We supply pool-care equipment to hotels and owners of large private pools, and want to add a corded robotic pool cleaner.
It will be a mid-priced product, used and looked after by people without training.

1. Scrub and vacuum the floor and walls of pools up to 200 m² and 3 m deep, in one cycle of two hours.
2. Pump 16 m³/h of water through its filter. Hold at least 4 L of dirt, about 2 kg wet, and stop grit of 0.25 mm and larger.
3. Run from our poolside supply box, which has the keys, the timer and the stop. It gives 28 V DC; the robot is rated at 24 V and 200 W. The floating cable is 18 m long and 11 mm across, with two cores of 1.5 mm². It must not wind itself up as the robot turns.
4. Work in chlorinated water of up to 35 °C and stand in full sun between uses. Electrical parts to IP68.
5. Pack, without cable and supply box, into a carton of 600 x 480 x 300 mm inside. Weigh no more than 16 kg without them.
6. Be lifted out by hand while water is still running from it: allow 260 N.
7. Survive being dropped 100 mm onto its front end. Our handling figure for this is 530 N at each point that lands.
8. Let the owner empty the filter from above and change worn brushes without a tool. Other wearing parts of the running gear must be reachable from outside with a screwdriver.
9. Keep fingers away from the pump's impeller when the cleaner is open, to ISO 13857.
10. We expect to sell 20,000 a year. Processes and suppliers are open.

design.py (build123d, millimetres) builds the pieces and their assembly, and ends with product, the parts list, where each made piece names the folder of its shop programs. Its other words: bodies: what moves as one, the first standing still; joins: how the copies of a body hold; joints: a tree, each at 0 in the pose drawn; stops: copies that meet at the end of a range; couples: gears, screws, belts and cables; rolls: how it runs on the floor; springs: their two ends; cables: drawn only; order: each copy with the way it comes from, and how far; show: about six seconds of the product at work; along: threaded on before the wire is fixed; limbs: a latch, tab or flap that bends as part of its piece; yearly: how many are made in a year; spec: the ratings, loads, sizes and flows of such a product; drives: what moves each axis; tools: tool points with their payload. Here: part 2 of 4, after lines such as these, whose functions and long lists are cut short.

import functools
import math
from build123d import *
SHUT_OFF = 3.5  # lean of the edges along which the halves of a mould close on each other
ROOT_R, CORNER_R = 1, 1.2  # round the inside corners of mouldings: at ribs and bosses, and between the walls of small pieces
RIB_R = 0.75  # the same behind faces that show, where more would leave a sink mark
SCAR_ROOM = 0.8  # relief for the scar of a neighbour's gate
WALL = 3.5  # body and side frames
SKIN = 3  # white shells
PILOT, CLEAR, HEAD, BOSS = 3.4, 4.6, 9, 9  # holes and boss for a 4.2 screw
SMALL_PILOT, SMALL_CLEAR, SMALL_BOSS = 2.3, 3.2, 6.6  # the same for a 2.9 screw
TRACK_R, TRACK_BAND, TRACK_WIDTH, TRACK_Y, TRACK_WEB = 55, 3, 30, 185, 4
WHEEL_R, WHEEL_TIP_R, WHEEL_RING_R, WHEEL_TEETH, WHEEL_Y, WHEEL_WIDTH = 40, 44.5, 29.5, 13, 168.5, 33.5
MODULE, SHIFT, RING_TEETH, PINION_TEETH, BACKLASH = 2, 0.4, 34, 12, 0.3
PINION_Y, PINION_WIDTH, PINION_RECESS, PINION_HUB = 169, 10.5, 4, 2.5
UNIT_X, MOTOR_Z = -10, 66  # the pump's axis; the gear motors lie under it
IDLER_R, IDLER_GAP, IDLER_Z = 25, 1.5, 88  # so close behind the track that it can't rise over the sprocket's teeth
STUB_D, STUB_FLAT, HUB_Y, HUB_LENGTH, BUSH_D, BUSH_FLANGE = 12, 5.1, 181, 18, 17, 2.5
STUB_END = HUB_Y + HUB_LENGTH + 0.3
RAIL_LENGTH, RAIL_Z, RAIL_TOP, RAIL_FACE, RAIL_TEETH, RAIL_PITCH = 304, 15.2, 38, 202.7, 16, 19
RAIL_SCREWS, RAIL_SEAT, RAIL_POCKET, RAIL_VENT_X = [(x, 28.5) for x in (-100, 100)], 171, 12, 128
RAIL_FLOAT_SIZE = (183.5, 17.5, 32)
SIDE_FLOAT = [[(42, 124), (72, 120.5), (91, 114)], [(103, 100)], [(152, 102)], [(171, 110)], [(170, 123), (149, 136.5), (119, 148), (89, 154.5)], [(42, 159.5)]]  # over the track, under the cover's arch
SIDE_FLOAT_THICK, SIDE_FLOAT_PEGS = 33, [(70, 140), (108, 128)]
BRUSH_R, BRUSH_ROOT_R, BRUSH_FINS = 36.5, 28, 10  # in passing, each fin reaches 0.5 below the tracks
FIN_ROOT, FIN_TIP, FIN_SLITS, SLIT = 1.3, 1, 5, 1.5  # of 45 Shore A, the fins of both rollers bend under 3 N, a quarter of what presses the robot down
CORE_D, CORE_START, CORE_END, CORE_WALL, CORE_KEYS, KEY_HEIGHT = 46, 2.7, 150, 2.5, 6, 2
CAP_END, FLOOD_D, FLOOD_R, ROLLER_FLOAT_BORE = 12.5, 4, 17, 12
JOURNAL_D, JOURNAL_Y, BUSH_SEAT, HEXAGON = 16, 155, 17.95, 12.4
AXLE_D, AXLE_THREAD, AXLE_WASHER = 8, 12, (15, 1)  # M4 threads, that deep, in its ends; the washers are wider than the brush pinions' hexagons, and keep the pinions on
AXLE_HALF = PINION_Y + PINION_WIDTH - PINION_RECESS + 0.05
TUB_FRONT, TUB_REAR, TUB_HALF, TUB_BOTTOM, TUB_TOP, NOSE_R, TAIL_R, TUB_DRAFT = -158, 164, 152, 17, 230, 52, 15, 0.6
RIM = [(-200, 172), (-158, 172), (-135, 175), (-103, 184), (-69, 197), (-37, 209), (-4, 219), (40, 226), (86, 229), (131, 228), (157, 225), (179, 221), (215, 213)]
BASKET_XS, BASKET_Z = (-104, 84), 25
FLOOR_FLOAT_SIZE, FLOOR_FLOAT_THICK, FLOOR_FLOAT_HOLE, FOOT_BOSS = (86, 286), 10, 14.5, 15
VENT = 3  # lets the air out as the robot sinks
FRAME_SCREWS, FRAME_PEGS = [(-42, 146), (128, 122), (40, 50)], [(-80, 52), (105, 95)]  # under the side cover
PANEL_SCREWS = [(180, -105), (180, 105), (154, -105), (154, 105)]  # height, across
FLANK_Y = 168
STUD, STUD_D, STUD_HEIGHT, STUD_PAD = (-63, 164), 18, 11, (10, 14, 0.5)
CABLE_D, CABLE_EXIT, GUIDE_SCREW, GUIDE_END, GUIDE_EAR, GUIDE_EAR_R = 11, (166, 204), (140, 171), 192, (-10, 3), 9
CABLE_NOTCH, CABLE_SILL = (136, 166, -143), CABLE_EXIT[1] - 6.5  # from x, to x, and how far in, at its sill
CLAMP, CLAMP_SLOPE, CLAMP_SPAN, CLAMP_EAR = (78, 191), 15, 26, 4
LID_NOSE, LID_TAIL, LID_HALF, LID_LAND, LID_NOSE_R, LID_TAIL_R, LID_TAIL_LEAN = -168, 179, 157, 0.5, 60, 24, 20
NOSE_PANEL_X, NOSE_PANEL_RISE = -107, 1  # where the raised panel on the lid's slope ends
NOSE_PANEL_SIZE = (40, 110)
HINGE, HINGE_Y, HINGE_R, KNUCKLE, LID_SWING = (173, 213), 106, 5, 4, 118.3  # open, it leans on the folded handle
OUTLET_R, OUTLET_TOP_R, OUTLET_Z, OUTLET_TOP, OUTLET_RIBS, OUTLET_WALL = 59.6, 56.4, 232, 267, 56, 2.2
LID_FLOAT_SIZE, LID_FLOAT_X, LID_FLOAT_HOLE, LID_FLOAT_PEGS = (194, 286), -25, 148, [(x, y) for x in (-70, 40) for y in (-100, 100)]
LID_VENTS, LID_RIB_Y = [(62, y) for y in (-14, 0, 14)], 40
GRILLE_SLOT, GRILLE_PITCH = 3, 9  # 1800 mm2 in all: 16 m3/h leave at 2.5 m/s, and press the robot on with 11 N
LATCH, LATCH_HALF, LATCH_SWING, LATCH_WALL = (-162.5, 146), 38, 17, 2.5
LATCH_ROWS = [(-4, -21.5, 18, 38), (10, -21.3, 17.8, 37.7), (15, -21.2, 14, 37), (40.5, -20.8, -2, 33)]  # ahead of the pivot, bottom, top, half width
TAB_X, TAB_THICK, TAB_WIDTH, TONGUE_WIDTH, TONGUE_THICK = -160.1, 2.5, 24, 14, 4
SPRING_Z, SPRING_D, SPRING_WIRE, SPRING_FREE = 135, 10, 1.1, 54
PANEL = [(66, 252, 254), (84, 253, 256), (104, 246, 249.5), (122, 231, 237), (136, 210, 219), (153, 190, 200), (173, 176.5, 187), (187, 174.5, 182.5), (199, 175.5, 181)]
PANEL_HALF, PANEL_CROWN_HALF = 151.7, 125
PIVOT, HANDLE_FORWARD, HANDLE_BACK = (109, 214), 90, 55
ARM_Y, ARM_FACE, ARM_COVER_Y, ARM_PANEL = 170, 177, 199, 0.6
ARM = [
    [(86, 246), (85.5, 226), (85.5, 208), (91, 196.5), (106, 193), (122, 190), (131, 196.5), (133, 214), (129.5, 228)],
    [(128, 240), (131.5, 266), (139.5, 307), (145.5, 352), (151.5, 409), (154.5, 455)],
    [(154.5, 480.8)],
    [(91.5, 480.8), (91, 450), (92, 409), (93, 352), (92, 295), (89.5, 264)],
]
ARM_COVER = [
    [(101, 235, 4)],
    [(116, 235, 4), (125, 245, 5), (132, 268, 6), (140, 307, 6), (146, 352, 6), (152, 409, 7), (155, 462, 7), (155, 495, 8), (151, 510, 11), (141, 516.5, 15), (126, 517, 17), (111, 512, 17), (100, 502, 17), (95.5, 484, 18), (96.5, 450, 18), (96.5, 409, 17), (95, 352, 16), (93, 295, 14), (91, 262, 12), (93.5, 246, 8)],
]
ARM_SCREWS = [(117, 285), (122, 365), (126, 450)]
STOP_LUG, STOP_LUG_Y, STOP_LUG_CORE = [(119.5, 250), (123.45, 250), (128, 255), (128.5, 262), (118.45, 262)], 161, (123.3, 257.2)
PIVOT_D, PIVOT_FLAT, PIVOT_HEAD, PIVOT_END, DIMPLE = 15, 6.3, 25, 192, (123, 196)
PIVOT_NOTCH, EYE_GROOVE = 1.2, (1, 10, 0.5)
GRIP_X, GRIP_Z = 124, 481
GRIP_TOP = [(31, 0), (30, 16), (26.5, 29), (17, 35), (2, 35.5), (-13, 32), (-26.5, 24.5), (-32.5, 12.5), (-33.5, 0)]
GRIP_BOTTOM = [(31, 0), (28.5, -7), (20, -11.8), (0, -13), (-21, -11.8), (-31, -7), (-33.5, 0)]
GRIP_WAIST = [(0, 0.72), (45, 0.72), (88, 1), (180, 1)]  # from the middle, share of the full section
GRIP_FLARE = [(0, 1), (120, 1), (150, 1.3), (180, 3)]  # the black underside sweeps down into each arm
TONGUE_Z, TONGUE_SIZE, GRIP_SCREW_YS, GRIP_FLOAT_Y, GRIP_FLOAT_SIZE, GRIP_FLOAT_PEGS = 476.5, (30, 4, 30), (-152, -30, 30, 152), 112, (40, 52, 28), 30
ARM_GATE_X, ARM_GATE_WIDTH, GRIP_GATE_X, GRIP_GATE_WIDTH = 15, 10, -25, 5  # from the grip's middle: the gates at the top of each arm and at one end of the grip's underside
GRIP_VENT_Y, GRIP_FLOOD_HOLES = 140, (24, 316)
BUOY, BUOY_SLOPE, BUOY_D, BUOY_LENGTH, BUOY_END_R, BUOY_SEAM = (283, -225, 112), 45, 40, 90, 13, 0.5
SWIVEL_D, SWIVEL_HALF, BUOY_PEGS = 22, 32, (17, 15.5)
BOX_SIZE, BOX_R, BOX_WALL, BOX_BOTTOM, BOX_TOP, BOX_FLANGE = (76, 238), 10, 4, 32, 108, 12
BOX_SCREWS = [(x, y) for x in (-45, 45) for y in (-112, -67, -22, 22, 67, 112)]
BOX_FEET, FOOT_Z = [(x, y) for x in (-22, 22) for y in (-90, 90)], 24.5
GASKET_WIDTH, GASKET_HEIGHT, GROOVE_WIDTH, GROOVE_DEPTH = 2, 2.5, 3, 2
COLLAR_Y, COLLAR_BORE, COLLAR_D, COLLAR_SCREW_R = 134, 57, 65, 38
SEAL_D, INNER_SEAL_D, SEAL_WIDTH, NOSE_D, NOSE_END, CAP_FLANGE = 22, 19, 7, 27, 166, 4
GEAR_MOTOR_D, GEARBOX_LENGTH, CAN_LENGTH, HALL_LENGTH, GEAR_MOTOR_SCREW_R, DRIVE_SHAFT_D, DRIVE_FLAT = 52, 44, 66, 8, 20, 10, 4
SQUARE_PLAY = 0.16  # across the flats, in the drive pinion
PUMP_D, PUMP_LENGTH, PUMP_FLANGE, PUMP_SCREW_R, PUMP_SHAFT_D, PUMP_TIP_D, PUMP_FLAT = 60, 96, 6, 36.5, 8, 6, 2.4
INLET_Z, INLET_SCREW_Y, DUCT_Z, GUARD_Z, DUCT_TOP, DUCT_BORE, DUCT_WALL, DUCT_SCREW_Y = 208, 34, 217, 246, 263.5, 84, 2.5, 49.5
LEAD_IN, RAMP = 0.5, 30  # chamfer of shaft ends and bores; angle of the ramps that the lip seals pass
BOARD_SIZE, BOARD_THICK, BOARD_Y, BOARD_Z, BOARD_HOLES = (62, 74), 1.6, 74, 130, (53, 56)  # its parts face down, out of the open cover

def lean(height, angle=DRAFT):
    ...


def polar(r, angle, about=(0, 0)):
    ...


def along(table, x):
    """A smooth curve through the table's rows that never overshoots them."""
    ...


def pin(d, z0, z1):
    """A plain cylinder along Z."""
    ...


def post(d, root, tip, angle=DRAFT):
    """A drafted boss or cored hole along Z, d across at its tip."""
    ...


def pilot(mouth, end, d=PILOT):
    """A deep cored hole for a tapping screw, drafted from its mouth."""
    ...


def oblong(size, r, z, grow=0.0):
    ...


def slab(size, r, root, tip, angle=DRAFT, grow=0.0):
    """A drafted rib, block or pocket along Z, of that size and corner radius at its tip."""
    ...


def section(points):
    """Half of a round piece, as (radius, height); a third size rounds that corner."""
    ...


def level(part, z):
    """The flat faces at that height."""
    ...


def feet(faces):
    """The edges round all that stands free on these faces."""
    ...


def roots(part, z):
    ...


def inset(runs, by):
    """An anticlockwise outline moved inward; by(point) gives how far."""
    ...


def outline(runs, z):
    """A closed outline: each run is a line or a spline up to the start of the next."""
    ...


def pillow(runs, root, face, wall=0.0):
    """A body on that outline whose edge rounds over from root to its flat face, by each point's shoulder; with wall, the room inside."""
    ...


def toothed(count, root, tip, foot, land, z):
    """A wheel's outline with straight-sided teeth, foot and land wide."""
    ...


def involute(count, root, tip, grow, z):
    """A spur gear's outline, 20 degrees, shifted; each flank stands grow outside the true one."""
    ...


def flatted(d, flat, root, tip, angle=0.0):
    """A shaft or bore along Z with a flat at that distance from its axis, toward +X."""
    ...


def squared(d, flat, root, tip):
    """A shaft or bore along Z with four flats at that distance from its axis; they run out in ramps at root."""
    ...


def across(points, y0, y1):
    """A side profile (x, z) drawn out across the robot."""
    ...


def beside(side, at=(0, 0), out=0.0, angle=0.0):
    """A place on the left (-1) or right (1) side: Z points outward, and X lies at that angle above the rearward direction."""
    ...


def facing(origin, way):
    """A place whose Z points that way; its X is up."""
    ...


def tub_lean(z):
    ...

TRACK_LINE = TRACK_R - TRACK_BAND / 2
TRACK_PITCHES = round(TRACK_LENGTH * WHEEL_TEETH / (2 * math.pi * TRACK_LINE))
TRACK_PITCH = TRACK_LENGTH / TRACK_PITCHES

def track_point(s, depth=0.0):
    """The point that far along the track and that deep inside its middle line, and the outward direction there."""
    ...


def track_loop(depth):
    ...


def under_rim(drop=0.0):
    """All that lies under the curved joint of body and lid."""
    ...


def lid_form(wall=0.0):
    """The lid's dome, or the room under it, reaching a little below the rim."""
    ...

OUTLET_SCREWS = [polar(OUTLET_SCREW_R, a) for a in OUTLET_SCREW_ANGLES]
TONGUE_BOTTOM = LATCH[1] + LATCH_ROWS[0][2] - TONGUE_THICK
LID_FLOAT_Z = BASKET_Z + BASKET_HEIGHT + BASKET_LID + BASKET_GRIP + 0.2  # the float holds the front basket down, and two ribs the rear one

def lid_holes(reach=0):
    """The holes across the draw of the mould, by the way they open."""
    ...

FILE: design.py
def make_lid():
    room = lid_form(SKIN)
    with BuildPart() as lid:
        add(lid_form())
        add(Pos(0, 0, NOSE_PANEL_RISE) * lid_form() & Pos(NOSE_PANEL_X - NOSE_PANEL_SIZE[0] / 2, 0) * slab(NOSE_PANEL_SIZE, 8, RIM[0][1], OUTLET_TOP))
        add([room, under_rim()], mode=Mode.SUBTRACT)
        Box(600, 2 * (LID_HALF - LID_LAND), 600, mode=Mode.INTERSECT)  # a narrow land along each side
        with BuildPart():  # all that hangs from the dome
            with Locations((UNIT_X, 0)):
                add(post(2 * OUTLET_R + 6, OUTLET_TOP, OUTLET_Z))
            with Locations(*[(UNIT_X + x, y) for x, y in OUTLET_SCREWS]):
                add(post(SMALL_BOSS - 0.4, OUTLET_TOP, OUTLET_Z))
            with Locations(*LID_FLOAT_PEGS):
                add(post(4, OUTLET_TOP, LID_FLOAT_Z + 14))
            with Locations(*[(BASKET_XS[1], side * LID_RIB_Y) for side in (-1, 1)]):
                add(slab((14, 1.4), 0, OUTLET_TOP, LID_FLOAT_Z, 0.5))
            with Locations((CABLE_NOTCH[0] + 12.5, WALL / 2 - TUB_HALF)):  # this closes the notch over the cable
                add(slab((24, 1.8), 0, OUTLET_TOP, CABLE_EXIT[1] + 6.5, 0.5))
            with Locations((TUB_REAR - WALL / 2, 0)):  # this rib closes on the body's rear wall
                add(slab((1.8, 2 * LID_HALF - 4), 0, OUTLET_TOP, along(RIM, TUB_REAR) + 0.55, 0.5))
            with Locations(*[(HINGE[0], side * HINGE_Y) for side in (-1, 1)]):
                add(slab((2 * HINGE_R - 1, KNUCKLE - 0.2), 0, OUTLET_TOP, HINGE[1], 0.5))
            with Locations((TAB_X + TAB_THICK / 2, 0)):
                add(slab((TAB_THICK - 0.3, TAB_WIDTH - 0.4), 0, OUTLET_TOP, TONGUE_BOTTOM - 3.5, 0.5))
            add(lid_form(SKIN / 2).fuse(under_rim(-0.2)), mode=Mode.INTERSECT)
        with Locations(*[beside(side, HINGE) for side in (-1, 1)]):
            add(pin(2 * HINGE_R - 1, HINGE_Y - KNUCKLE / 2 + 0.1, HINGE_Y + KNUCKLE / 2 - 0.1))
        add(across([(TAB_X + 0.15, TONGUE_BOTTOM - 3.5), (TAB_X + TAB_THICK - 0.75, TONGUE_BOTTOM - 6.5), (TAB_X + TAB_THICK - 0.15, TONGUE_BOTTOM - 6.5), (TAB_X + TAB_THICK - 0.15, TONGUE_BOTTOM - 3.5)], 0.2 - TAB_WIDTH / 2, TAB_WIDTH / 2 - 0.2))  # lead-in that pushes the latch aside
        with Locations((UNIT_X, 0)):
            add(post(2 * OUTLET_R + 1.6, OUTLET_TOP, OUTLET_Z - 1), mode=Mode.SUBTRACT)
        add([room & Pos(UNIT_X + x, y) * pilot(OUTLET_Z, OUTLET_TOP, SMALL_PILOT) for x, y in OUTLET_SCREWS], mode=Mode.SUBTRACT)
        add([hole for holes in lid_holes().values() for hole in holes], mode=Mode.SUBTRACT)
        with Locations(*LID_VENTS):
            add(pin(VENT, OUTLET_Z, OUTLET_TOP), mode=Mode.SUBTRACT)
    return lid.part


def foam_block(size, pegs, deep=24):
    # A float of closed-cell foam, pushed onto two pegs
    with BuildPart() as block:
        add(slab(size[:2], 6, 0, size[2], 1.2, -lean(size[2], 1.2)))
        fillet(block.edges().group_by(Axis.Z)[-1], 4)
        with GridLocations(0, pegs, 1, 2):
            add(post(3.6, 0, deep), mode=Mode.SUBTRACT)
    return block.part


def make_lid_float():
    # With the other floats and the dry box it leaves the flooded robot 0.3 kg heavy and level (foam of 55 g/L). Most foam lies low, so that the jet holds the tail to a wall
    with BuildPart() as block:
        with Locations((LID_FLOAT_X, 0)):
            add(slab(LID_FLOAT_SIZE, 40, LID_FLOAT_Z, OUTLET_TOP, 1.2, -lean(OUTLET_TOP - LID_FLOAT_Z, 1.2)))
        add(lid_form(SKIN + 0.4).fuse(under_rim()), mode=Mode.INTERSECT)
        with Locations((UNIT_X, 0)):
            add(post(LID_FLOAT_HOLE, OUTLET_TOP, LID_FLOAT_Z - 1, 1.2), mode=Mode.SUBTRACT)
        with Locations((UNIT_X + LID_FLOAT_HOLE / 2, 0)):  # open to the rear, under the vents
            add(slab((LID_FLOAT_HOLE, LID_FLOAT_HOLE - 10), 0, OUTLET_TOP, LID_FLOAT_Z - 1, 1.2), mode=Mode.SUBTRACT)
        with Locations(*LID_FLOAT_PEGS):
            add(post(3.5, OUTLET_TOP, LID_FLOAT_Z + 12), mode=Mode.SUBTRACT)
    return block.part


def make_outlet_grille():
    height = OUTLET_TOP - OUTLET_Z
    with BuildPart() as grille:
        loft([Face(toothed(OUTLET_RIBS, r - 0.4, r + 0.4, 2.2, 1, z)) for r, z in ((OUTLET_R, 0), (OUTLET_TOP_R, height - 1.5))], ruled=True)
        revolve(section([(0, height - 2), (OUTLET_TOP_R - 0.5, height - 2), (OUTLET_TOP_R - 2, height), (0, height)]), Axis.Z)
        with BuildSketch():  # flange with ears
            Circle(OUTLET_R + 4)
            with Locations(*OUTLET_SCREWS):
                Circle(5)
                Circle(SMALL_CLEAR / 2, mode=Mode.SUBTRACT)
        extrude(amount=-OUTLET_WALL)
        revolve(section([(0, -3), (OUTLET_R - OUTLET_WALL, -3), (OUTLET_TOP_R - OUTLET_WALL - 0.4, height - 3, CORNER_R), (0, height - 3)]), Axis.Z, mode=Mode.SUBTRACT)
        with BuildSketch(Plane.XY.offset(height - 4)):  # slots over the duct, which are its nozzle
            for r in range(DUCT_BORE // 2, 10, -GRILLE_PITCH):
                Circle(r)
                Circle(r - GRILLE_SLOT, mode=Mode.SUBTRACT)
            with PolarLocations(0, 4):
                Rectangle(2 * OUTLET_R, 2.4, rotation=22.5, mode=Mode.SUBTRACT)
                Rectangle(2 * OUTLET_R, 2.4, rotation=-22.5, mode=Mode.SUBTRACT)
        extrude(amount=5, mode=Mode.SUBTRACT)
    return grille.part


def latch_form(wall=0.0, r=4.5):
    """X is up and Z forward, from the pivot."""
    rows = [(z - wall * (k == 3) - bool(wall) * (k == 0), low + wall, high - wall * (1.2 if k > 1 else 1) + wall * 0.6 * (k == 3), half - wall) for k, (z, low, high, half) in enumerate(LATCH_ROWS)]
    return Solid.make_loft([Pos((low + high) / 2, 0) * oblong((high - low, 2 * half), max(r - wall, 0), z) for z, low, high, half in rows], True)


def latch_bevel(lift=0.0):
    """The latch's lower rear edge is cut back, and meets the body at the end of its swing."""
    gap = TUB_FRONT + tub_lean(LATCH[1]) - LATCH[0] - 0.02
    return Rot(0, LATCH_SWING - TUB_DRAFT, 0) * Solid.make_box(100, 140, 30, Plane((-50, -70, lift - gap - 30)))


def latch_reliefs():
    """The lid's tab passes each side of the tongue."""
    width = (TAB_WIDTH - TONGUE_WIDTH) / 2 + 1
    return [Pos(LATCH_ROWS[0][2], side * ((TONGUE_WIDTH + width) / 2 + 0.4)) * slab((12, width), 0, -8, 3, SHUT_OFF) for side in (-1, 1)]


TONGUE_TIP = LATCH[0] - TUB_FRONT - tub_lean(TONGUE_BOTTOM) + 0.02  # it rests on the body when shut


def tongue_ramp():
    """The lid's tab slides down this, and pushes the latch aside."""
    low, high = TONGUE_BOTTOM - LATCH[1] + 0.3, LATCH_ROWS[0][2]
    return across([(low, TONGUE_TIP), (high, TONGUE_TIP + 3.3), (high + 2, TONGUE_TIP + 3.3), (high + 2, TONGUE_TIP - 1), (low, TONGUE_TIP - 1)], -TONGUE_WIDTH / 2 - 0.5, TONGUE_WIDTH / 2 + 0.5)


def make_latch():
    nose = LATCH_ROWS[-1][0] - LATCH_WALL
    with BuildPart() as latch:
        add(latch_form())
        with BuildPart(mode=Mode.SUBTRACT) as room:
            add(latch_form(LATCH_WALL, 0))
            fillet(room.edges().sort_by_distance((LATCH_ROWS[1][2], 0, LATCH_ROWS[1][0]))[0], 2 * LATCH_WALL)  # the knee under its top
            add(latch_form(LATCH_WALL), mode=Mode.INTERSECT)
            fillet(level(room, nose).edges(), CORNER_R)
            with Locations((SPRING_Z - LATCH[1], 0)):  # spigot for the spring
                add(post(6.6, nose + 1, nose - 10), mode=Mode.SUBTRACT)
            fillet(roots(room, nose), ROOT_R / 2)
        add([latch_bevel(), *latch_reliefs()], mode=Mode.SUBTRACT)
        low, high = TONGUE_BOTTOM - LATCH[1], LATCH_ROWS[0][2]
        add(across([(low, TONGUE_TIP), (high - 1, TONGUE_TIP), (high - 1, 10.5), (low - 0.16, 12.5)], 0.3 - TONGUE_WIDTH / 2, TONGUE_WIDTH / 2 - 0.3))  # the tongue
        fillet(latch.edges().sort_by_distance((low, 0, 12))[0], LATCH_WALL)
        add(tongue_ramp(), mode=Mode.SUBTRACT)
        with Locations((SPRING_Z - LATCH[1], 0)):
            add(post(3, nose - 10, nose), mode=Mode.SUBTRACT)
        with Locations(Plane.XZ):
            add(pin(3.2, -LATCH_HALF - 1, LATCH_HALF + 1), mode=Mode.SUBTRACT)
    return latch.part


SPRING_SEATS = TUB_FRONT + tub_lean(SPRING_Z), LATCH[0] - LATCH_ROWS[-1][0] + LATCH_WALL
SPRING_LENGTH = round(SPRING_SEATS[0] - SPRING_SEATS[1], 1)


def make_latch_spring():
    with BuildPart() as spring:  # the room that its coils take
        with BuildSketch():
            Circle(SPRING_D / 2)
            Circle(SPRING_D / 2 - SPRING_WIRE, mode=Mode.SUBTRACT)
        extrude(amount=SPRING_LENGTH)
    return spring.part


def panel_form(wall=0.0, past=0.0):
    """All that lies in front of the rear panel's face, or that deep behind it, carried on level so far past its edges. X is up and Z rearward."""
    sections, half = [], [*([(PANEL_HALF + past, 1)] if past else []), (PANEL_HALF, 1), (PANEL_CROWN_HALF, 2)]
    for y, column in [(-y, column) for y, column in half] + half[::-1]:
        line = [Vector(row[0], y, row[column]) for row in PANEL]
        slopes = [(b.Z - a.Z) / (b.X - a.X) for a, b in zip([line[0], *line], [*line[1:], line[-1]])]
        line = [p - Vector(0, 0, wall * math.hypot(1, slope)) for p, slope in zip(line, slopes)]
        ends = [line[-1], *([line[-1] + Vector(past, 0, 0)] if past else []), Vector(line[-1].X + past, y, 100 - past), Vector(line[0].X - past, y, 100 - past), *([line[0] - Vector(past, 0, 0)] if past else []), line[0]]
        sections.append(Wire([Edge.make_spline(line), *(Edge.make_line(a, b) for a, b in zip(ends, ends[1:]))]))
    return Solid.make_loft(sections, True)


def make_rear_panel():
    room = panel_form(SKIN, 1)
    with BuildPart() as panel:
        add(panel_form())
        add(room, mode=Mode.SUBTRACT)
        with BuildPart():  # bosses and ribs that bear on the body
            for z, y in PANEL_SCREWS:
                add(Pos(z, y) * post(BOSS - 0.6, 260, TUB_REAR - tub_lean(z) + 0.02))
            with Locations(*[(112, y) for y in (-70, 0, 70)]):
                add(slab((50, 1.6), 0, 260, TUB_REAR - tub_lean(137), 0.5))
            add(panel_form(SKIN / 2), mode=Mode.INTERSECT)
        fillet(feet(panel.faces()), RIB_R)
        add([room & Pos(z, y) * pilot(TUB_REAR - 1, PANEL[5][2] + 2) for z, y in PANEL_SCREWS], mode=Mode.SUBTRACT)
    return panel.part


def make_flank_stud():
    r = STUD_D / 2
    with BuildPart() as stud:
        revolve(section([(CLEAR / 2, 0), (r, 0), (r - 0.3, STUD_HEIGHT - 1), (r - 1.3, STUD_HEIGHT), (HEAD / 2, STUD_HEIGHT), (HEAD / 2 - 0.2, 4), (CLEAR / 2, 4)]), Axis.Z)
    return stud.part


GUIDE_REACH = math.dist(GUIDE_SCREW, CABLE_EXIT)
GUIDE_ANGLE = math.degrees(math.atan2(GUIDE_SCREW[1] - CABLE_EXIT[1], GUIDE_SCREW[0] - CABLE_EXIT[0]))
SLEEVE_D, SLEEVE_SEAT = CABLE_D + 5, 20
GUIDE_TONGUE = (CABLE_D - 0.2, 9.5)


def make_cable_guide():
    height = GUIDE_END - FLANK_Y
    with BuildPart() as guide:
        with BuildSketch():
            with Locations((GUIDE_REACH / 2 - 1.5, 0)):
                SlotCenterToCenter(GUIDE_REACH + 1, 22)
            with Locations(GUIDE_EAR):
                Circle(GUIDE_EAR_R)
        extrude(amount=4, taper=2)
        revolve(section([(0, 0), (13, 0), (11.5, height - 1.5), (10, height), (0, height)]), Axis.Z)
        with Locations((GUIDE_REACH, 0)):
            add(post(13.5, 1, 11, 3))
            add([post(HEAD - 0.4, 11, 4), pin(CLEAR, 0, 4)], mode=Mode.SUBTRACT)
        with Locations(Rot(0, 0, -GUIDE_ANGLE) * Pos(0, SLEEVE_D / 2 + 1 + GUIDE_TONGUE[1] / 2)):  # this tongue closes the frame's slot over the cable
            add(slab(GUIDE_TONGUE, 0.5, 0, -WALL, 1))
        add([post(SLEEVE_D, 0, SLEEVE_SEAT, 1.5), pin(CABLE_D + 1.5, 0, height)], mode=Mode.SUBTRACT)
    return guide.part


def make_cable_sleeve():
    # Squeezed round the cable by the guide's cone; its end centres the guide in the frame
    r = SLEEVE_D / 2
    with BuildPart() as sleeve:
        revolve(section([(CABLE_D / 2 + 1.2, -2.5), (r - 0.1, -2.5), (r - 0.1, 0), (r + lean(SLEEVE_SEAT, 1.5) + 0.3, 0), (r + 0.3, SLEEVE_SEAT), (CABLE_D / 2, SLEEVE_SEAT), (CABLE_D / 2, 8)]), Axis.Z)
    return sleeve.part


def clamp_groove(d, length):
    """Room for the cable, which lies along X against the body's wall."""
    r = d / 2
    with BuildPart(mode=Mode.PRIVATE) as groove:
        with BuildSketch(Plane.YZ):
            with Locations((0, r)):
                Circle(r)
            Trapezoid(d + 2 * lean(r, SHUT_OFF), r, 90 - SHUT_OFF, align=(Align.CENTER, Align.MIN))
        extrude(amount=length / 2, both=True)
    return groove.part


def make_cable_clamp():
    # It takes the cable's pull: two ribs bite 1 into the jacket when its ears are down on the wall
    with BuildPart() as clamp:
        add(slab((14, CLAMP_SPAN + 11), 4, 0, CLAMP_EAR))
        add(slab((14, CABLE_D + 5), 0, 0, CABLE_D + 2.6, 1, -lean(CABLE_D + 2.6, 1)))
        fillet(clamp.edges().filter_by(Axis.X).group_by(Axis.Z)[-1], 6)
        add(clamp_groove(CABLE_D, 20), mode=Mode.SUBTRACT)
        with GridLocations(7, 0, 2, 1):
            add(slab((1.2, CABLE_D - 2), 0, CABLE_D + 0.5, CABLE_D - 1, 8))
        with GridLocations(0, CLAMP_SPAN, 1, 2):
            add(pin(CLEAR, 0, CLAMP_EAR), mode=Mode.SUBTRACT)
    return clamp.part


def make_float_shell():
    """Half of the cable float, of closed-cell foam with a skin; the cable runs along X."""
    peg_x, peg_y = BUOY_PEGS
    with BuildPart() as shell:
        Cylinder(BUOY_D / 2, BUOY_LENGTH, rotation=(0, 90, 0))
        fillet(shell.edges().filter_by(GeomType.CIRCLE), BUOY_END_R)
        with BuildSketch():  # the seam round its middle
            Polygon((0, BUOY_D / 2 - BUOY_SEAM), (2 * BUOY_SEAM, BUOY_D / 2 + BUOY_SEAM), (-2 * BUOY_SEAM, BUOY_D / 2 + BUOY_SEAM), align=None)
        revolve(axis=Axis.X, mode=Mode.SUBTRACT)
        split(bisect_by=Plane.XY)
        with Locations(facing((0, 0, 0), (1, 0, 0))):  # the swivel's bed
            add([pin(SWIVEL_D + 0.1, -SWIVEL_HALF - 0.3, SWIVEL_HALF + 0.3), pin(CABLE_D + 0.6, -BUOY_LENGTH, BUOY_LENGTH)], mode=Mode.SUBTRACT)
        with Locations((0, peg_y)), GridLocations(2 * peg_x, 0, 2, 1):  # these pegs locate the other half while the glue sets
            add(post(3, 0, -2.6, 3))
        with Locations((0, -peg_y)), GridLocations(2 * peg_x, 0, 2, 1):
            add(post(3.1, 0, 3, 3), mode=Mode.SUBTRACT)
    return shell.part


# ---------------------------------------------------------------- handle

def make_left_arm():
    return handle_arm()


def make_right_arm():
    with BuildPart() as arm:
        add(handle_arm())
        mirror(about=Plane.XY, mode=Mode.REPLACE)
    return arm.part

@functools.cache
def handle_arm():
    tapered = lambda wall, root, tip: Solid.make_loft([outline(inset(ARM, lambda p: wall), root), outline(inset(ARM, lambda p: wall + lean(tip - root, 2)), tip)], True)
    with BuildPart() as arm:
        add(tapered(0, ARM_FACE, ARM_Y))
        with BuildPart(mode=Mode.SUBTRACT):  # hollow under the white cover
            add(tapered(2.8, ARM_FACE + 1, ARM_Y + 3))
            with Locations((PIVOT[0], 376)):
                add(slab((120, 256), 0, ARM_FACE + 2, ARM_Y), mode=Mode.INTERSECT)
            with Locations(*ARM_SCREWS):
                add(post(HEAD + 5, ARM_Y, ARM_FACE + 2), mode=Mode.SUBTRACT)
        with BuildPart(mode=Mode.SUBTRACT):  # the eye is hollow toward the flank
            add(tapered(2.6, ARM_Y - 1, ARM_FACE - 4))
            with Locations((PIVOT[0], 210)):
                add(slab((120, 70), 0, ARM_Y - 2, ARM_FACE), mode=Mode.INTERSECT)
            with Locations(PIVOT):
                add(post(PIVOT_D + 6, ARM_FACE, ARM_Y - 2), mode=Mode.SUBTRACT)
        lug = [[corner] for corner in STOP_LUG]  # it lands on the side frame at each end of the swing
        loft([Face(outline(inset(lug, lambda p: -lean(z - STOP_LUG_Y, 1.5)), z)) for z in (STOP_LUG_Y, ARM_Y + 1)], ruled=True)
        with Locations(STOP_LUG_CORE):
            add(post(4.4, ARM_Y + 4, STOP_LUG_Y + 2.5), mode=Mode.SUBTRACT)
        with Locations((GRIP_X, TONGUE_Z + TONGUE_SIZE[1] / 2)):  # the tongue that carries the grip
            add(slab((TONGUE_SIZE[0] - 0.6, TONGUE_SIZE[1] - 0.4), 0, ARM_Y + 1, ARM_Y - TONGUE_SIZE[2], 0.5))
        add(tongue_hole(), mode=Mode.SUBTRACT)
        with Locations((GRIP_X + GRIP_GATE_X, GRIP_Z)):  # clears the gate's scar on the grip's underside
            add(slab((GRIP_GATE_WIDTH + 2, 6), 0, ARM_Y - 1, ARM_Y + SCAR_ROOM, SHUT_OFF), mode=Mode.SUBTRACT)
        with Locations(PIVOT):
            add(post(PIVOT_D + 0.2, ARM_FACE, ARM_Y - 1), mode=Mode.SUBTRACT)
        with Locations(DIMPLE):
            add(post(3, ARM_FACE, ARM_FACE - 1.5, 10), mode=Mode.SUBTRACT)
        add(eye_groove(), mode=Mode.SUBTRACT)
        with Locations((PIVOT[0], 241)):  # water enters under the cover by this groove
            add(slab((VENT, 18), 0, ARM_FACE, ARM_FACE - 1.5, 5), mode=Mode.SUBTRACT)
        with Locations(*ARM_SCREWS):
            add([post(HEAD, ARM_Y, ARM_FACE - 3), pin(CLEAR, ARM_Y, ARM_FACE)], mode=Mode.SUBTRACT)
    return arm.part


def eye_groove():
    width, length, depth = EYE_GROOVE
    return Pos(PIVOT[0], PIVOT[1] - (PIVOT_HEAD + length) / 2) * slab((width, length), 0, ARM_FACE, ARM_FACE - depth, 10)


def tongue_hole(reach=0):
    return facing((GRIP_X, TONGUE_Z, GRIP_SCREW_YS[-1]), (0, 1, 0)) * pin(CLEAR, -1, TONGUE_SIZE[1] + 1 + reach)


@functools.cache
def arm_cover():
    with BuildPart() as cover:
        add(pillow(ARM_COVER, ARM_FACE, ARM_COVER_Y))
        with BuildPart(mode=Mode.SUBTRACT) as room:
            add(pillow(ARM_COVER, ARM_FACE - 0.5, ARM_COVER_Y, SKIN))
            fillet(level(room, ARM_COVER_Y - SKIN).edges(), SKIN / 2)
        loft([Face(outline(inset(ARM_COVER, lambda p: p[2] + more), z)) for more, z in ((0.5, ARM_COVER_Y - ARM_PANEL), (0.3, ARM_COVER_Y + 0.1))], ruled=True, mode=Mode.SUBTRACT)  # the sunk panel
        with Locations(*ARM_SCREWS):
            add(post(BOSS - 0.6, ARM_COVER_Y - SKIN + 0.5, ARM_FACE))
            fillet(roots(cover, ARM_COVER_Y - SKIN), RIB_R)
            add(pilot(ARM_FACE, ARM_COVER_Y - SKIN), mode=Mode.SUBTRACT)
    return cover.part


def make_left_arm_cover():
    return arm_cover()


def make_right_arm_cover():
    with BuildPart() as cover:
        add(arm_cover())
        mirror(about=Plane.XY, mode=Mode.REPLACE)
    return cover.part


def grip_form(profile, half, wall=0.0):
    """Half of the grip: fat floats at its ends and a waist for the hand. With wall, the room inside."""
    way = math.copysign(1, profile[2][1])
    steps = [sum(map(math.dist, profile[:k], profile[1:k + 1])) for k in range(len(profile))]
    sections = []
    for y in range(-180, 181, 15):
        share = along(GRIP_WAIST, abs(y))
        flare = along(GRIP_FLARE, abs(y)) if way < 0 else 1
        runs = [[(x * share, abs(z) * share * flare) for x, z in profile[:-1]], [(profile[-1][0] * share, 0)]]
        points = [p for run in inset(runs, lambda p: wall) for p in run]
        points = [Vector(x, y, way * (z if 0 < k < len(points) - 1 else -0.5 * bool(wall))) for k, (x, z) in enumerate(points)]
        sections.append(Wire([Edge.make_spline(points, parameters=steps), Edge.make_line(points[-1], points[0])]))
    return Solid.make_loft(sections) & slab((100, 2 * (half - wall) - 1.1), 0, -way, way * 44)


def grip_room(profile, half):
    """The room in half of the grip, rounded along its end walls."""
    room = grip_form(profile, half, SKIN).solid()
    return room.fillet(CORNER_R, [edge for edge in room.edges().filter_by(GeomType.BSPLINE) if abs(edge.center().Y) > half - 2 * SKIN and abs(edge.center().Z) > SKIN])


def gate_reliefs():
    """Notches in the ends of the grip's top, under the arm covers, which clear the gate's scar on each arm"""
    return [Pos(ARM_GATE_X, side * ARM_FACE) * slab((ARM_GATE_WIDTH + 2, 4 * SKIN), 0, -1, SCAR_ROOM, 15) for side in (-1, 1)]


def make_grip_top():
    with BuildPart() as top:
        add(grip_form(GRIP_TOP, ARM_FACE - 0.1))
        add(grip_room(GRIP_TOP, ARM_FACE - 0.1), mode=Mode.SUBTRACT)
        bosses = [(y, GRIP_TOP[4][1] * along(GRIP_WAIST, abs(y)) - SKIN, TONGUE_Z - GRIP_Z + (TONGUE_SIZE[1] if abs(y) > GRIP_FLOAT_Y else 0)) for y in GRIP_SCREW_YS]
        add([Pos(0, y) * post(BOSS - 0.6, roof + 0.8, foot) for y, roof, foot in bosses])
        fillet(feet(top.faces().filter_by(GeomType.BSPLINE)), RIB_R)
        add([Pos(0, y) * pilot(foot, roof - 1) for y, roof, foot in bosses], mode=Mode.SUBTRACT)
        with Locations(*[(GRIP_TOP[4][0], side * GRIP_VENT_Y) for side in (-1, 1)]):
            add(pin(VENT, 0, GRIP_TOP[4][1] + 2), mode=Mode.SUBTRACT)
        add(gate_reliefs(), mode=Mode.SUBTRACT)
    return top.part


def grip_notches():
    return [Pos(0, side * ARM_Y) * slab((TONGUE_SIZE[0] + 0.3, 12), 0, 1, TONGUE_Z - GRIP_Z - 0.1, SHUT_OFF) for side in (-1, 1)]


GRIP_FLOAT_Z = -8


def make_grip_bottom():
    seat = TONGUE_Z - GRIP_Z
    with BuildPart() as bottom:
        add(grip_form(GRIP_BOTTOM, ARM_Y - 0.1))
        with BuildPart(mode=Mode.SUBTRACT) as room:
            add(grip_room(GRIP_BOTTOM, ARM_Y - 0.1))
            with Locations(*[(0, y) for y in GRIP_SCREW_YS]):
                add(post(HEAD + 4.6, -30, seat), mode=Mode.SUBTRACT)
            fillet(feet(room.faces().filter_by(GeomType.BSPLINE)), RIB_R)
        with Locations(*[(0, side * GRIP_FLOAT_Y + way * GRIP_FLOAT_PEGS / 2) for side in (-1, 1) for way in (-1, 1)]):  # pegs for the floats
            add(post(4, -11, 6))
        with Locations(*[(0, y) for y in GRIP_SCREW_YS]):
            add([post(HEAD, -30, seat - 2.5), pin(CLEAR, -15, 0)], mode=Mode.SUBTRACT)
        with GridLocations(*GRIP_FLOOD_HOLES, 2, 2):
            add(pin(FLOOD_D, -40, 0), mode=Mode.SUBTRACT)
        add(grip_notches(), mode=Mode.SUBTRACT)
    return bottom.part


def make_grip_float():
    return foam_block(GRIP_FLOAT_SIZE, GRIP_FLOAT_PEGS, 16)


PIVOT_SEAT = FLANK_Y + 1.5  # its screw's head bears here


def make_pivot_cap():
    r, head, shoulder = PIVOT_D / 2, PIVOT_HEAD / 2, ARM_FACE + 0.02
    with BuildPart() as cap:
        revolve(section([(CLEAR / 2, FLANK_Y - 2.5), (r - 0.6, FLANK_Y - 2.5), (r - 0.1, FLANK_Y - 2), (r, shoulder + 0.5), (r + 0.2, PIVOT_END - 5), (r + 1.8, PIVOT_END - 5), (head - 2.4, shoulder), (head, shoulder), (head - 1, PIVOT_END - 1),
                         (head - 2, PIVOT_END), (4.45, PIVOT_END), (4.2, PIVOT_SEAT), (CLEAR / 2, PIVOT_SEAT)]), Axis.Z)
        add(across([(PIVOT_FLAT, FLANK_Y - 3), (r + 1, FLANK_Y - 3), (r + 1, FLANK_Y + 0.1), (PIVOT_FLAT, FLANK_Y + 0.1)], -r, r), mode=Mode.SUBTRACT)  # this flat keeps it from turning with the arm
        with PolarLocations(head - 1, 2):
            add(slab((3, PIVOT_NOTCH), 0, PIVOT_END, PIVOT_END - PIVOT_NOTCH, 10), mode=Mode.SUBTRACT)
    return cap.part


# ---------------------------------------------------------------- tracks, wheels and brushes

def make_track():
    # Its web is slit between all ribs, so that only the thin band bends, and pulls straight. It is drawn and pressed in its fitted outline, not as a ring
    deep, shallow = TRACK_LINE - WHEEL_R - 0.05, TRACK_LINE - WHEEL_TIP_R - 0.7
    spot = lambda s, depth, aside=0.0: polar(aside, track_point(s)[1] - 90, track_point(s, depth)[0])
    ribs = [((k + 0.5 - way / 4) * TRACK_PITCH, way) for k in range(TRACK_PITCHES) for way in (1, -1)]
    rib = [(0, -2.3), (deep, -1.1), (deep, 1.1), (0, 2.3)]
    web = [(0.5, -5.4), (shallow, -4.7), (shallow, 0), (deep - 0.6, 0), (deep - 0.6, 4.1), (0.5, 5.4)]  # low under the wheel's tooth, and a buttress behind the rib
    with BuildPart() as track:
        extrude([Face(Wire.make_polygon([spot(s, *at) for at in rib])) for s, _ in ribs], amount=TRACK_WIDTH / 2, both=True)  # cross ribs
        extrude(Face(track_loop(-TRACK_BAND / 2), [track_loop(TRACK_BAND / 2)]), amount=TRACK_WIDTH / 2, both=True)
        extrude([Face(Wire.make_polygon([spot(s, depth, way * aside) for depth, aside in web])) for s, way in ribs], amount=TRACK_WEB / 2, both=True)
    return track.part


RING_ROOT, RING_TIP = MODULE * (RING_TEETH / 2 + 1.25 + SHIFT) - 0.1, MODULE * (RING_TEETH / 2 - 0.5)
PINION_ROOT, PINION_TIP = MODULE * (PINION_TEETH / 2 - 1.25 + SHIFT), MODULE * (PINION_TEETH / 2 + 1 + SHIFT)


def hub_bore(z):
    """The running bore of wheel and idler, from the hub's inner end at z."""
    return post(BUSH_D - 0.05, z + HUB_LENGTH + 0.5, z - 0.5, 0.5)


def make_wheel():
    web = HUB_Y - WHEEL_Y
    with BuildPart() as wheel:
        loft([Face(toothed(WHEEL_TEETH, WHEEL_R - d, WHEEL_TIP_R - d, 5.2 - 2 * d, 3.6 - 2 * d, z)) for z in (web, WHEEL_WIDTH) for d in [lean(z - web, 0.6)]], ruled=True)
        add(post(2 * WHEEL_R - 1.1, web, 0))
        loft([Face(involute(RING_TEETH, RING_TIP + d, RING_ROOT + d, BACKLASH / 4 + d, z)) for z, d in ((0, lean(web, 0.6)), (web, 0))], ruled=True, mode=Mode.SUBTRACT)  # ring gear
        with BuildPart(mode=Mode.SUBTRACT) as pockets:
            revolve(section([(BUSH_D / 2 + 3, web + 2.4), (WHEEL_R - 3.3, web + 2.4), (WHEEL_R - 3.1, WHEEL_WIDTH - 0.6), (WHEEL_R - 2.6, WHEEL_WIDTH), (0, WHEEL_WIDTH), (0, web + HUB_LENGTH), (BUSH_D / 2 + 2.8, web + HUB_LENGTH)]), Axis.Z)
            add(post(2 * WHEEL_RING_R, web, WHEEL_WIDTH - 4) - post(2 * WHEEL_RING_R - 4.4, WHEEL_WIDTH, web), mode=Mode.SUBTRACT)
            with PolarLocations(0, 3):
                add(slab((2 * WHEEL_RING_R - 2, 1.8), 0, web, web + 12), mode=Mode.SUBTRACT)  # spokes
            fillet(level(pockets, web + 2.4).edges(), CORNER_R)
        add(hub_bore(web), mode=Mode.SUBTRACT)
    return wheel.part


def make_idler():
    web, flange, top, hub = HUB_Y - WHEEL_Y, TRACK_Y + TRACK_WIDTH / 2 + 0.5 - WHEEL_Y, WHEEL_WIDTH + 0.4, BUSH_D / 2 + 2.2
    with BuildPart() as idler:
        revolve(section([(IDLER_R - 2.2, 0), (IDLER_R - 0.35, 0), (IDLER_R, flange, 0.5), (IDLER_R + 3, flange + 0.4), (IDLER_R + 3, top), (IDLER_R - 2.3, top), (IDLER_R - 2.6, web + 2.5),
                         (hub + 0.2, web + 2.5), (hub, web + HUB_LENGTH), (0, web + HUB_LENGTH), (0, web), (IDLER_R - 2.4, web, CORNER_R)]), Axis.Z)
        with PolarLocations(0, 3):
            add(slab((2 * IDLER_R - 3, 1.6), 0, web + 1, web + 12))  # spokes
        fillet(level(idler, web + 2.5).edges(), CORNER_R)
        add(hub_bore(web), mode=Mode.SUBTRACT)
    return idler.part


def make_wheel_bush():
    length, r = STUB_END - HUB_Y + 0.25, BUSH_D / 2
    with BuildPart() as bush:
        revolve(section([(0, -length), (r - 0.6, -length), (r - 0.17, 0.6 - length), (r, 0), (r + 3.5, 0), (r + 3.5, BUSH_FLANGE), (0, BUSH_FLANGE)]), Axis.Z)
        add([flatted(STUB_D + 0.1, STUB_FLAT + 0.05, -length, 0, 0.6), pin(CLEAR, 0, BUSH_FLANGE)], mode=Mode.SUBTRACT)
    return bush.part


def pinion_teeth():
    return Solid.make_loft([involute(PINION_TEETH, PINION_ROOT - d, PINION_TIP - d, -BACKLASH / 4 - d, z) for z, d in ((0, 0), (PINION_WIDTH, lean(PINION_WIDTH, 0.6)))], True)


def make_drive_pinion():
    # It is driven by a square, with 17 MPa on the flats at the rated torque, and seats on the shaft's ramps
    with BuildPart() as pinion:
        add([pinion_teeth(), post(DRIVE_SHAFT_D + 7, 0, -PINION_HUB)])
        add([post(15.4, PINION_WIDTH, PINION_WIDTH - PINION_RECESS - 0.5), squared(DRIVE_SHAFT_D + 0.1, DRIVE_FLAT + SQUARE_PLAY / 2, -PINION_HUB - 0.08, PINION_WIDTH)], mode=Mode.SUBTRACT)
    return pinion.part


def make_brush_pinion():
    with BuildPart() as pinion:
        add(pinion_teeth())
        add(post(15.4, PINION_WIDTH, PINION_WIDTH - PINION_RECESS), mode=Mode.SUBTRACT)
        with BuildSketch():
            RegularPolygon(HEXAGON / 2 + 0.05, 6, major_radius=False)
        extrude(amount=PINION_WIDTH, mode=Mode.SUBTRACT)
        with BuildSketch():  # lead-in
            RegularPolygon(HEXAGON / 2 + 0.05 + LEAD_IN, 6, major_radius=False)
        extrude(amount=LEAD_IN + 0.1, taper=45, mode=Mode.SUBTRACT)
    return pinion.part


RAIL_MIDDLE = (RAIL_TOP + RAIL_Z) / 2


def make_track_rail():
    """Backs the lower run of the track; the teeth along its edge keep the track on."""
    face = RAIL_FACE - 2.2
    size = (RAIL_LENGTH, RAIL_TOP - RAIL_Z)
    pockets = [(x, RAIL_MIDDLE) for x, _ in RAIL_SCREWS]
    with BuildPart() as rail:
        with Locations((0, RAIL_MIDDLE)):
            add(slab(size, 8, face, FLANK_Y, 0.5, -lean(face - FLANK_Y, 0.5)))
        with BuildPart(mode=Mode.SUBTRACT) as room:
            with Locations((0, RAIL_MIDDLE)):
                add(slab(size, 8, FLANK_Y, face, 0.5, -3))
            with Locations(*pockets):
                add(slab((RAIL_POCKET + 4.8, size[1]), 0, face, FLANK_Y, 0.5), mode=Mode.SUBTRACT)
            fillet(room.edges().filter_by_position(Axis.Z, FLANK_Y + 1, face + 1).filter_by(lambda edge: edge.center().Z > face - 1 or abs(edge.center().X) < RAIL_VENT_X), CORNER_R)
        with BuildSketch(Plane.XY.offset(face)):
            with Locations((0, RAIL_MIDDLE)):
                RectangleRounded(*size, 8)
            with Locations((0, RAIL_Z - 2)), GridLocations(RAIL_PITCH, 0, RAIL_TEETH, 1):
                Trapezoid(8, 7, 70, rotation=180)
        extrude(amount=RAIL_FACE - face)
        with BuildPart(mode=Mode.SUBTRACT) as wells:  # its screws lie deep in these pockets
            with Locations(*pockets):
                add(slab((RAIL_POCKET, size[1] - 6), 2, RAIL_FACE, RAIL_SEAT, 0.5))
            fillet(level(wells, RAIL_SEAT).edges(), CORNER_R)
        with Locations(*RAIL_SCREWS):
            add(pin(CLEAR, FLANK_Y, RAIL_SEAT), mode=Mode.SUBTRACT)
        with Locations((0, RAIL_MIDDLE)), GridLocations(2 * RAIL_VENT_X, 0, 2, 1):  # notches that flood its ends
            add(slab((VENT, size[1] + 2), 0, FLANK_Y - 1, FLANK_Y + VENT / 2, 5), mode=Mode.SUBTRACT)
    return rail.part


def make_rail_float():
    with BuildPart() as block:  # pushed into the rail
        Box(*RAIL_FLOAT_SIZE, align=(Align.CENTER, Align.CENTER, Align.MIN))
        fillet(block.edges().filter_by(Axis.Z), 2)
        fillet(block.edges().group_by(Axis.Z)[-1], CORNER_R)
    return block.part


def make_side_float():
    with BuildPart() as block:  # turned over, it serves the other side
        extrude(Face(outline(SIDE_FLOAT, 0)), amount=SIDE_FLOAT_THICK / 2, both=True)
        with Locations(*SIDE_FLOAT_PEGS):
            Cylinder(1.8, SIDE_FLOAT_THICK, mode=Mode.SUBTRACT)
        with Locations(FRAME_SCREWS[1]):
            Cylinder(HEAD / 2 + 0.5, SIDE_FLOAT_THICK, mode=Mode.SUBTRACT)
    return block.part


def make_floor_float():
    with BuildPart() as sheet:  # it lies under the motor unit, pushed over the bosses of its feet
        with BuildSketch():
            RectangleRounded(*FLOOR_FLOAT_SIZE, 5)
            with Locations(*BOX_FEET):
                Circle(FLOOR_FLOAT_HOLE / 2, mode=Mode.SUBTRACT)
        extrude(amount=FLOOR_FLOAT_THICK)
    return sheet.part


def core_form(grow, end):
    """The roller's tapered tube with its dovetail keys."""
    return Solid.make_loft([toothed(CORE_KEYS, r + grow, r + grow + KEY_HEIGHT, 2 + 2 * d + 2 * grow, 3.6 + 2 * d + 2 * grow, z) for z in (CORE_START + 2.5, end) for d in [lean(CORE_END - z, 0.8)] for r in [CORE_D / 2 + lean(CORE_END - z, 0.6)]], True)


CORE_MOUTH = CORE_D / 2 - CORE_WALL + lean(CORE_END - CORE_START, 0.6)


def make_roller_core():
    r, journal, shoulder = CORE_D / 2, JOURNAL_D / 2 - 0.06, JOURNAL_Y - 0.3
    with BuildPart() as core:
        add([core_form(0, CORE_END), pin(2 * BRUSH_ROOT_R + 2, CORE_START, CORE_START + 2.5)])
        revolve(section([(0, CORE_END), (journal + 2.6, CORE_END), (journal + 2.5, shoulder), (journal, shoulder), (journal - 0.14, PINION_Y - 0.5), (journal - 0.55, PINION_Y), (0, PINION_Y)]), Axis.Z)
        with BuildSketch(Plane.XY.offset(PINION_Y)):
            RegularPolygon(HEXAGON / 2, 6, major_radius=False)
        extrude(amount=PINION_WIDTH - PINION_RECESS - 0.1, taper=0.6)
        revolve(section([(0, CORE_START), (CORE_MOUTH, CORE_START), (r - CORE_WALL, CORE_END - CORE_WALL), (7.3, CORE_END - CORE_WALL), (7.2, shoulder - 3), (AXLE_D / 2 + 0.35, shoulder - 2), (AXLE_D / 2 + 0.1, AXLE_HALF), (0, AXLE_HALF)]), Axis.Z, mode=Mode.SUBTRACT)
        with PolarLocations(FLOOD_R, 3):
            add(pin(FLOOD_D, CORE_END - CORE_WALL, CORE_END), mode=Mode.SUBTRACT)
    return core.part


def make_roller_cap():
    with BuildPart() as cap:
        revolve(section([(AXLE_D / 2 + 0.1, 0.2), (CORE_MOUTH + 3, 0.2), (CORE_MOUTH + 3, CORE_START), (CORE_MOUTH + 0.04, CORE_START), (CORE_MOUTH - 0.05, CAP_END - 1), (CORE_MOUTH - 0.5, CAP_END), (CORE_MOUTH - 2, CAP_END), (CORE_MOUTH - 2.2, CORE_START),
                         (6.7, CORE_START), (6.5, CAP_END), (AXLE_D / 2 + 0.22, CAP_END)]), Axis.Z)
        with PolarLocations(FLOOD_R, 3):
            add(pin(FLOOD_D, 0, CORE_START), mode=Mode.SUBTRACT)
    return cap.part


ROLLER_FLOAT_START = CAP_END + 0.3


def make_roller_float():
    # Foam fills the roller, so that it holds no air, and lifts the robot low down
    end = CORE_END - CORE_WALL - 0.5
    with BuildPart() as plug:
        add(post(CORE_D - 2 * CORE_WALL + 0.4, ROLLER_FLOAT_START, end, 0.6))
        chamfer(plug.edges().group_by(Axis.Z)[-1], 2)
        add(post(ROLLER_FLOAT_BORE, end, ROLLER_FLOAT_START, 0.5), mode=Mode.SUBTRACT)
    return plug.part


def make_brush_sleeve():
    # It is slit along its length and buttoned onto the roller's keys, so that the owner changes it without a tool
    start, end = CORE_START + 2.5, CORE_END - 0.5
    with BuildPart() as sleeve:
        with BuildSketch(Plane.XY.offset(start)):
            with PolarLocations(0, BRUSH_FINS):
                Polygon((BRUSH_ROOT_R - 1, -FIN_ROOT / 2), (BRUSH_R, -FIN_TIP / 2), (BRUSH_R, FIN_TIP / 2), (BRUSH_ROOT_R - 1, FIN_ROOT / 2), align=None)
        extrude(amount=end - start)
        with Locations(*[(0, 0, start + (end - start) * (k + 1) / (FIN_SLITS + 1)) for k in range(FIN_SLITS)]):
            Cylinder(BRUSH_R + 1, SLIT, mode=Mode.SUBTRACT)
        add(pin(2 * BRUSH_ROOT_R, start, end))
        add([core_form(-0.2, CORE_END), across([(-SLIT / 2, start), (SLIT / 2, start), (SLIT / 2, end), (-SLIT / 2, end)], 0, BRUSH_R)], mode=Mode.SUBTRACT)
    return sleeve.part


def make_roller_axle():
    r, deep = AXLE_D / 2, AXLE_HALF - AXLE_THREAD
    end = [(r, AXLE_HALF - 0.5), (r - 0.5, AXLE_HALF), (2, AXLE_HALF), (2, deep), (0, deep)]
    with BuildPart() as axle:
        revolve(section([*[(x, -z) for x, z in end[::-1]], *end]), Axis.Z)
    return axle.part


# ---------------------------------------------------------------- motor unit, about the pump's axis

COLLAR_SCREWS = [polar(COLLAR_SCREW_R, 45 + 90 * k) for k in range(4)]
GEAR_MOTOR_SCREWS = [polar(GEAR_MOTOR_SCREW_R, 90 * k) for k in range(4)]
PUMP_SCREWS = [polar(PUMP_SCREW_R, 45 + 90 * k) for k in range(4)]
BOARD_SCREWS = [(a * BOARD_HOLES[0] / 2, BOARD_Y + b * BOARD_HOLES[1] / 2) for a in (-1, 1) for b in (-1, 1)]
FLANGE_SIZE = (BOX_SIZE[0] + 2 * BOX_FLANGE, BOX_SIZE[1] + 12)


def gasket_ring(width, z0, z1):
    """A band along the middle of the box's rim."""
    return Solid.extrude(Face(oblong(BOX_SIZE, BOX_R, z0, width / 2), [oblong(BOX_SIZE, BOX_R, z0, -width / 2)]), (0, 0, z1 - z0))


def seal_seats(throat, mouth):
    """Half of a stepped bore for two lip seals, each with a shoulder and a lead-in."""
    inner, outer, step = INNER_SEAL_D / 2, SEAL_D / 2, mouth - SEAL_WIDTH
    return [(throat, step - SEAL_WIDTH), (inner - 0.08, step - SEAL_WIDTH), (inner - 0.01, step - 0.8), (inner + 0.4, step), (outer - 0.08, step), (outer - 0.01, mouth - 0.8), (outer + 0.4, mouth), (0, mouth)]


def make_motor_box():
    end, shrink = BOX_SIZE[1] / 2, -lean(BOX_TOP - BOX_BOTTOM)
    with BuildPart() as box:
        add(slab(BOX_SIZE, BOX_R, BOX_TOP, BOX_BOTTOM, grow=shrink))
        fillet(box.edges().group_by(Axis.Z)[0], 3)
        loft([Face(oblong(BOX_SIZE, BOX_R, BOX_TOP - 5, -1)), Face(oblong(FLANGE_SIZE, BOX_R, BOX_TOP - 4))], ruled=True)
        fillet(box.edges().filter_by_position(Axis.Z, BOX_TOP - 5, BOX_TOP - 4.5), CORNER_R)
        add(slab(FLANGE_SIZE, BOX_R, BOX_TOP, BOX_TOP - 4, 1.5))
        with Locations(*BOX_SCREWS):
            add(post(BOSS - 0.6, BOX_TOP - 1, BOX_TOP - 17))
        with Locations(*[(math.copysign(abs(x) - 6, x), y) for x, y in BOX_SCREWS]):
            add(slab((8, 2.4), 0, BOX_TOP - 3, BOX_TOP - 16))
        with Locations(*BOX_FEET):
            add(post(BOSS, BOX_BOTTOM + 1, FOOT_Z))
        fillet(roots(box, BOX_BOTTOM), ROOT_R)
        with Locations(*[beside(side, (0, MOTOR_Z)) for side in (-1, 1)]):
            add(post(COLLAR_D, end - 3, COLLAR_Y))
            with Locations(*COLLAR_SCREWS):
                add(post(BOSS - 0.6, end - 3, COLLAR_Y))
            with PolarLocations(COLLAR_D / 2 + 0.5, 4, 45):
                add(slab((4, 3), 0, end - 3, COLLAR_Y))
            with Locations(*COLLAR_SCREWS):
                add(pilot(COLLAR_Y, COLLAR_Y - 15), mode=Mode.SUBTRACT)
        with BuildPart(mode=Mode.SUBTRACT) as room:
            add(slab(BOX_SIZE, BOX_R, BOX_TOP + 1, BOX_BOTTOM + BOX_WALL, grow=shrink - BOX_WALL))
            with Locations(*BOX_FEET):  # these keep the feet's holes blind
                add(post(BOSS - 0.6, BOX_BOTTOM + 1, BOX_BOTTOM + BOX_WALL + 3), mode=Mode.SUBTRACT)
            fillet(level(room, BOX_BOTTOM + BOX_WALL).edges(), CORNER_R)
        with Locations(*[beside(side, (0, MOTOR_Z)) for side in (-1, 1)]):
            add(post(COLLAR_BORE - 0.5, COLLAR_Y, end - 6), mode=Mode.SUBTRACT)
        with BuildPart(mode=Mode.SUBTRACT) as groove:
            add(gasket_ring(GROOVE_WIDTH, BOX_TOP - GROOVE_DEPTH, BOX_TOP))
            fillet(level(groove, BOX_TOP - GROOVE_DEPTH).edges(), (GROOVE_WIDTH - GASKET_WIDTH) / 2)
        with Locations(*BOX_SCREWS):
            add(pilot(BOX_TOP, BOX_TOP - 14), mode=Mode.SUBTRACT)
        with Locations(*BOX_FEET):
            add(pin(PILOT, FOOT_Z, BOX_BOTTOM + BOX_WALL), mode=Mode.SUBTRACT)
    return box.part


def make_box_gasket():
    with BuildPart() as gasket:
        add(gasket_ring(GASKET_WIDTH, 0, GASKET_HEIGHT))
    return gasket.part
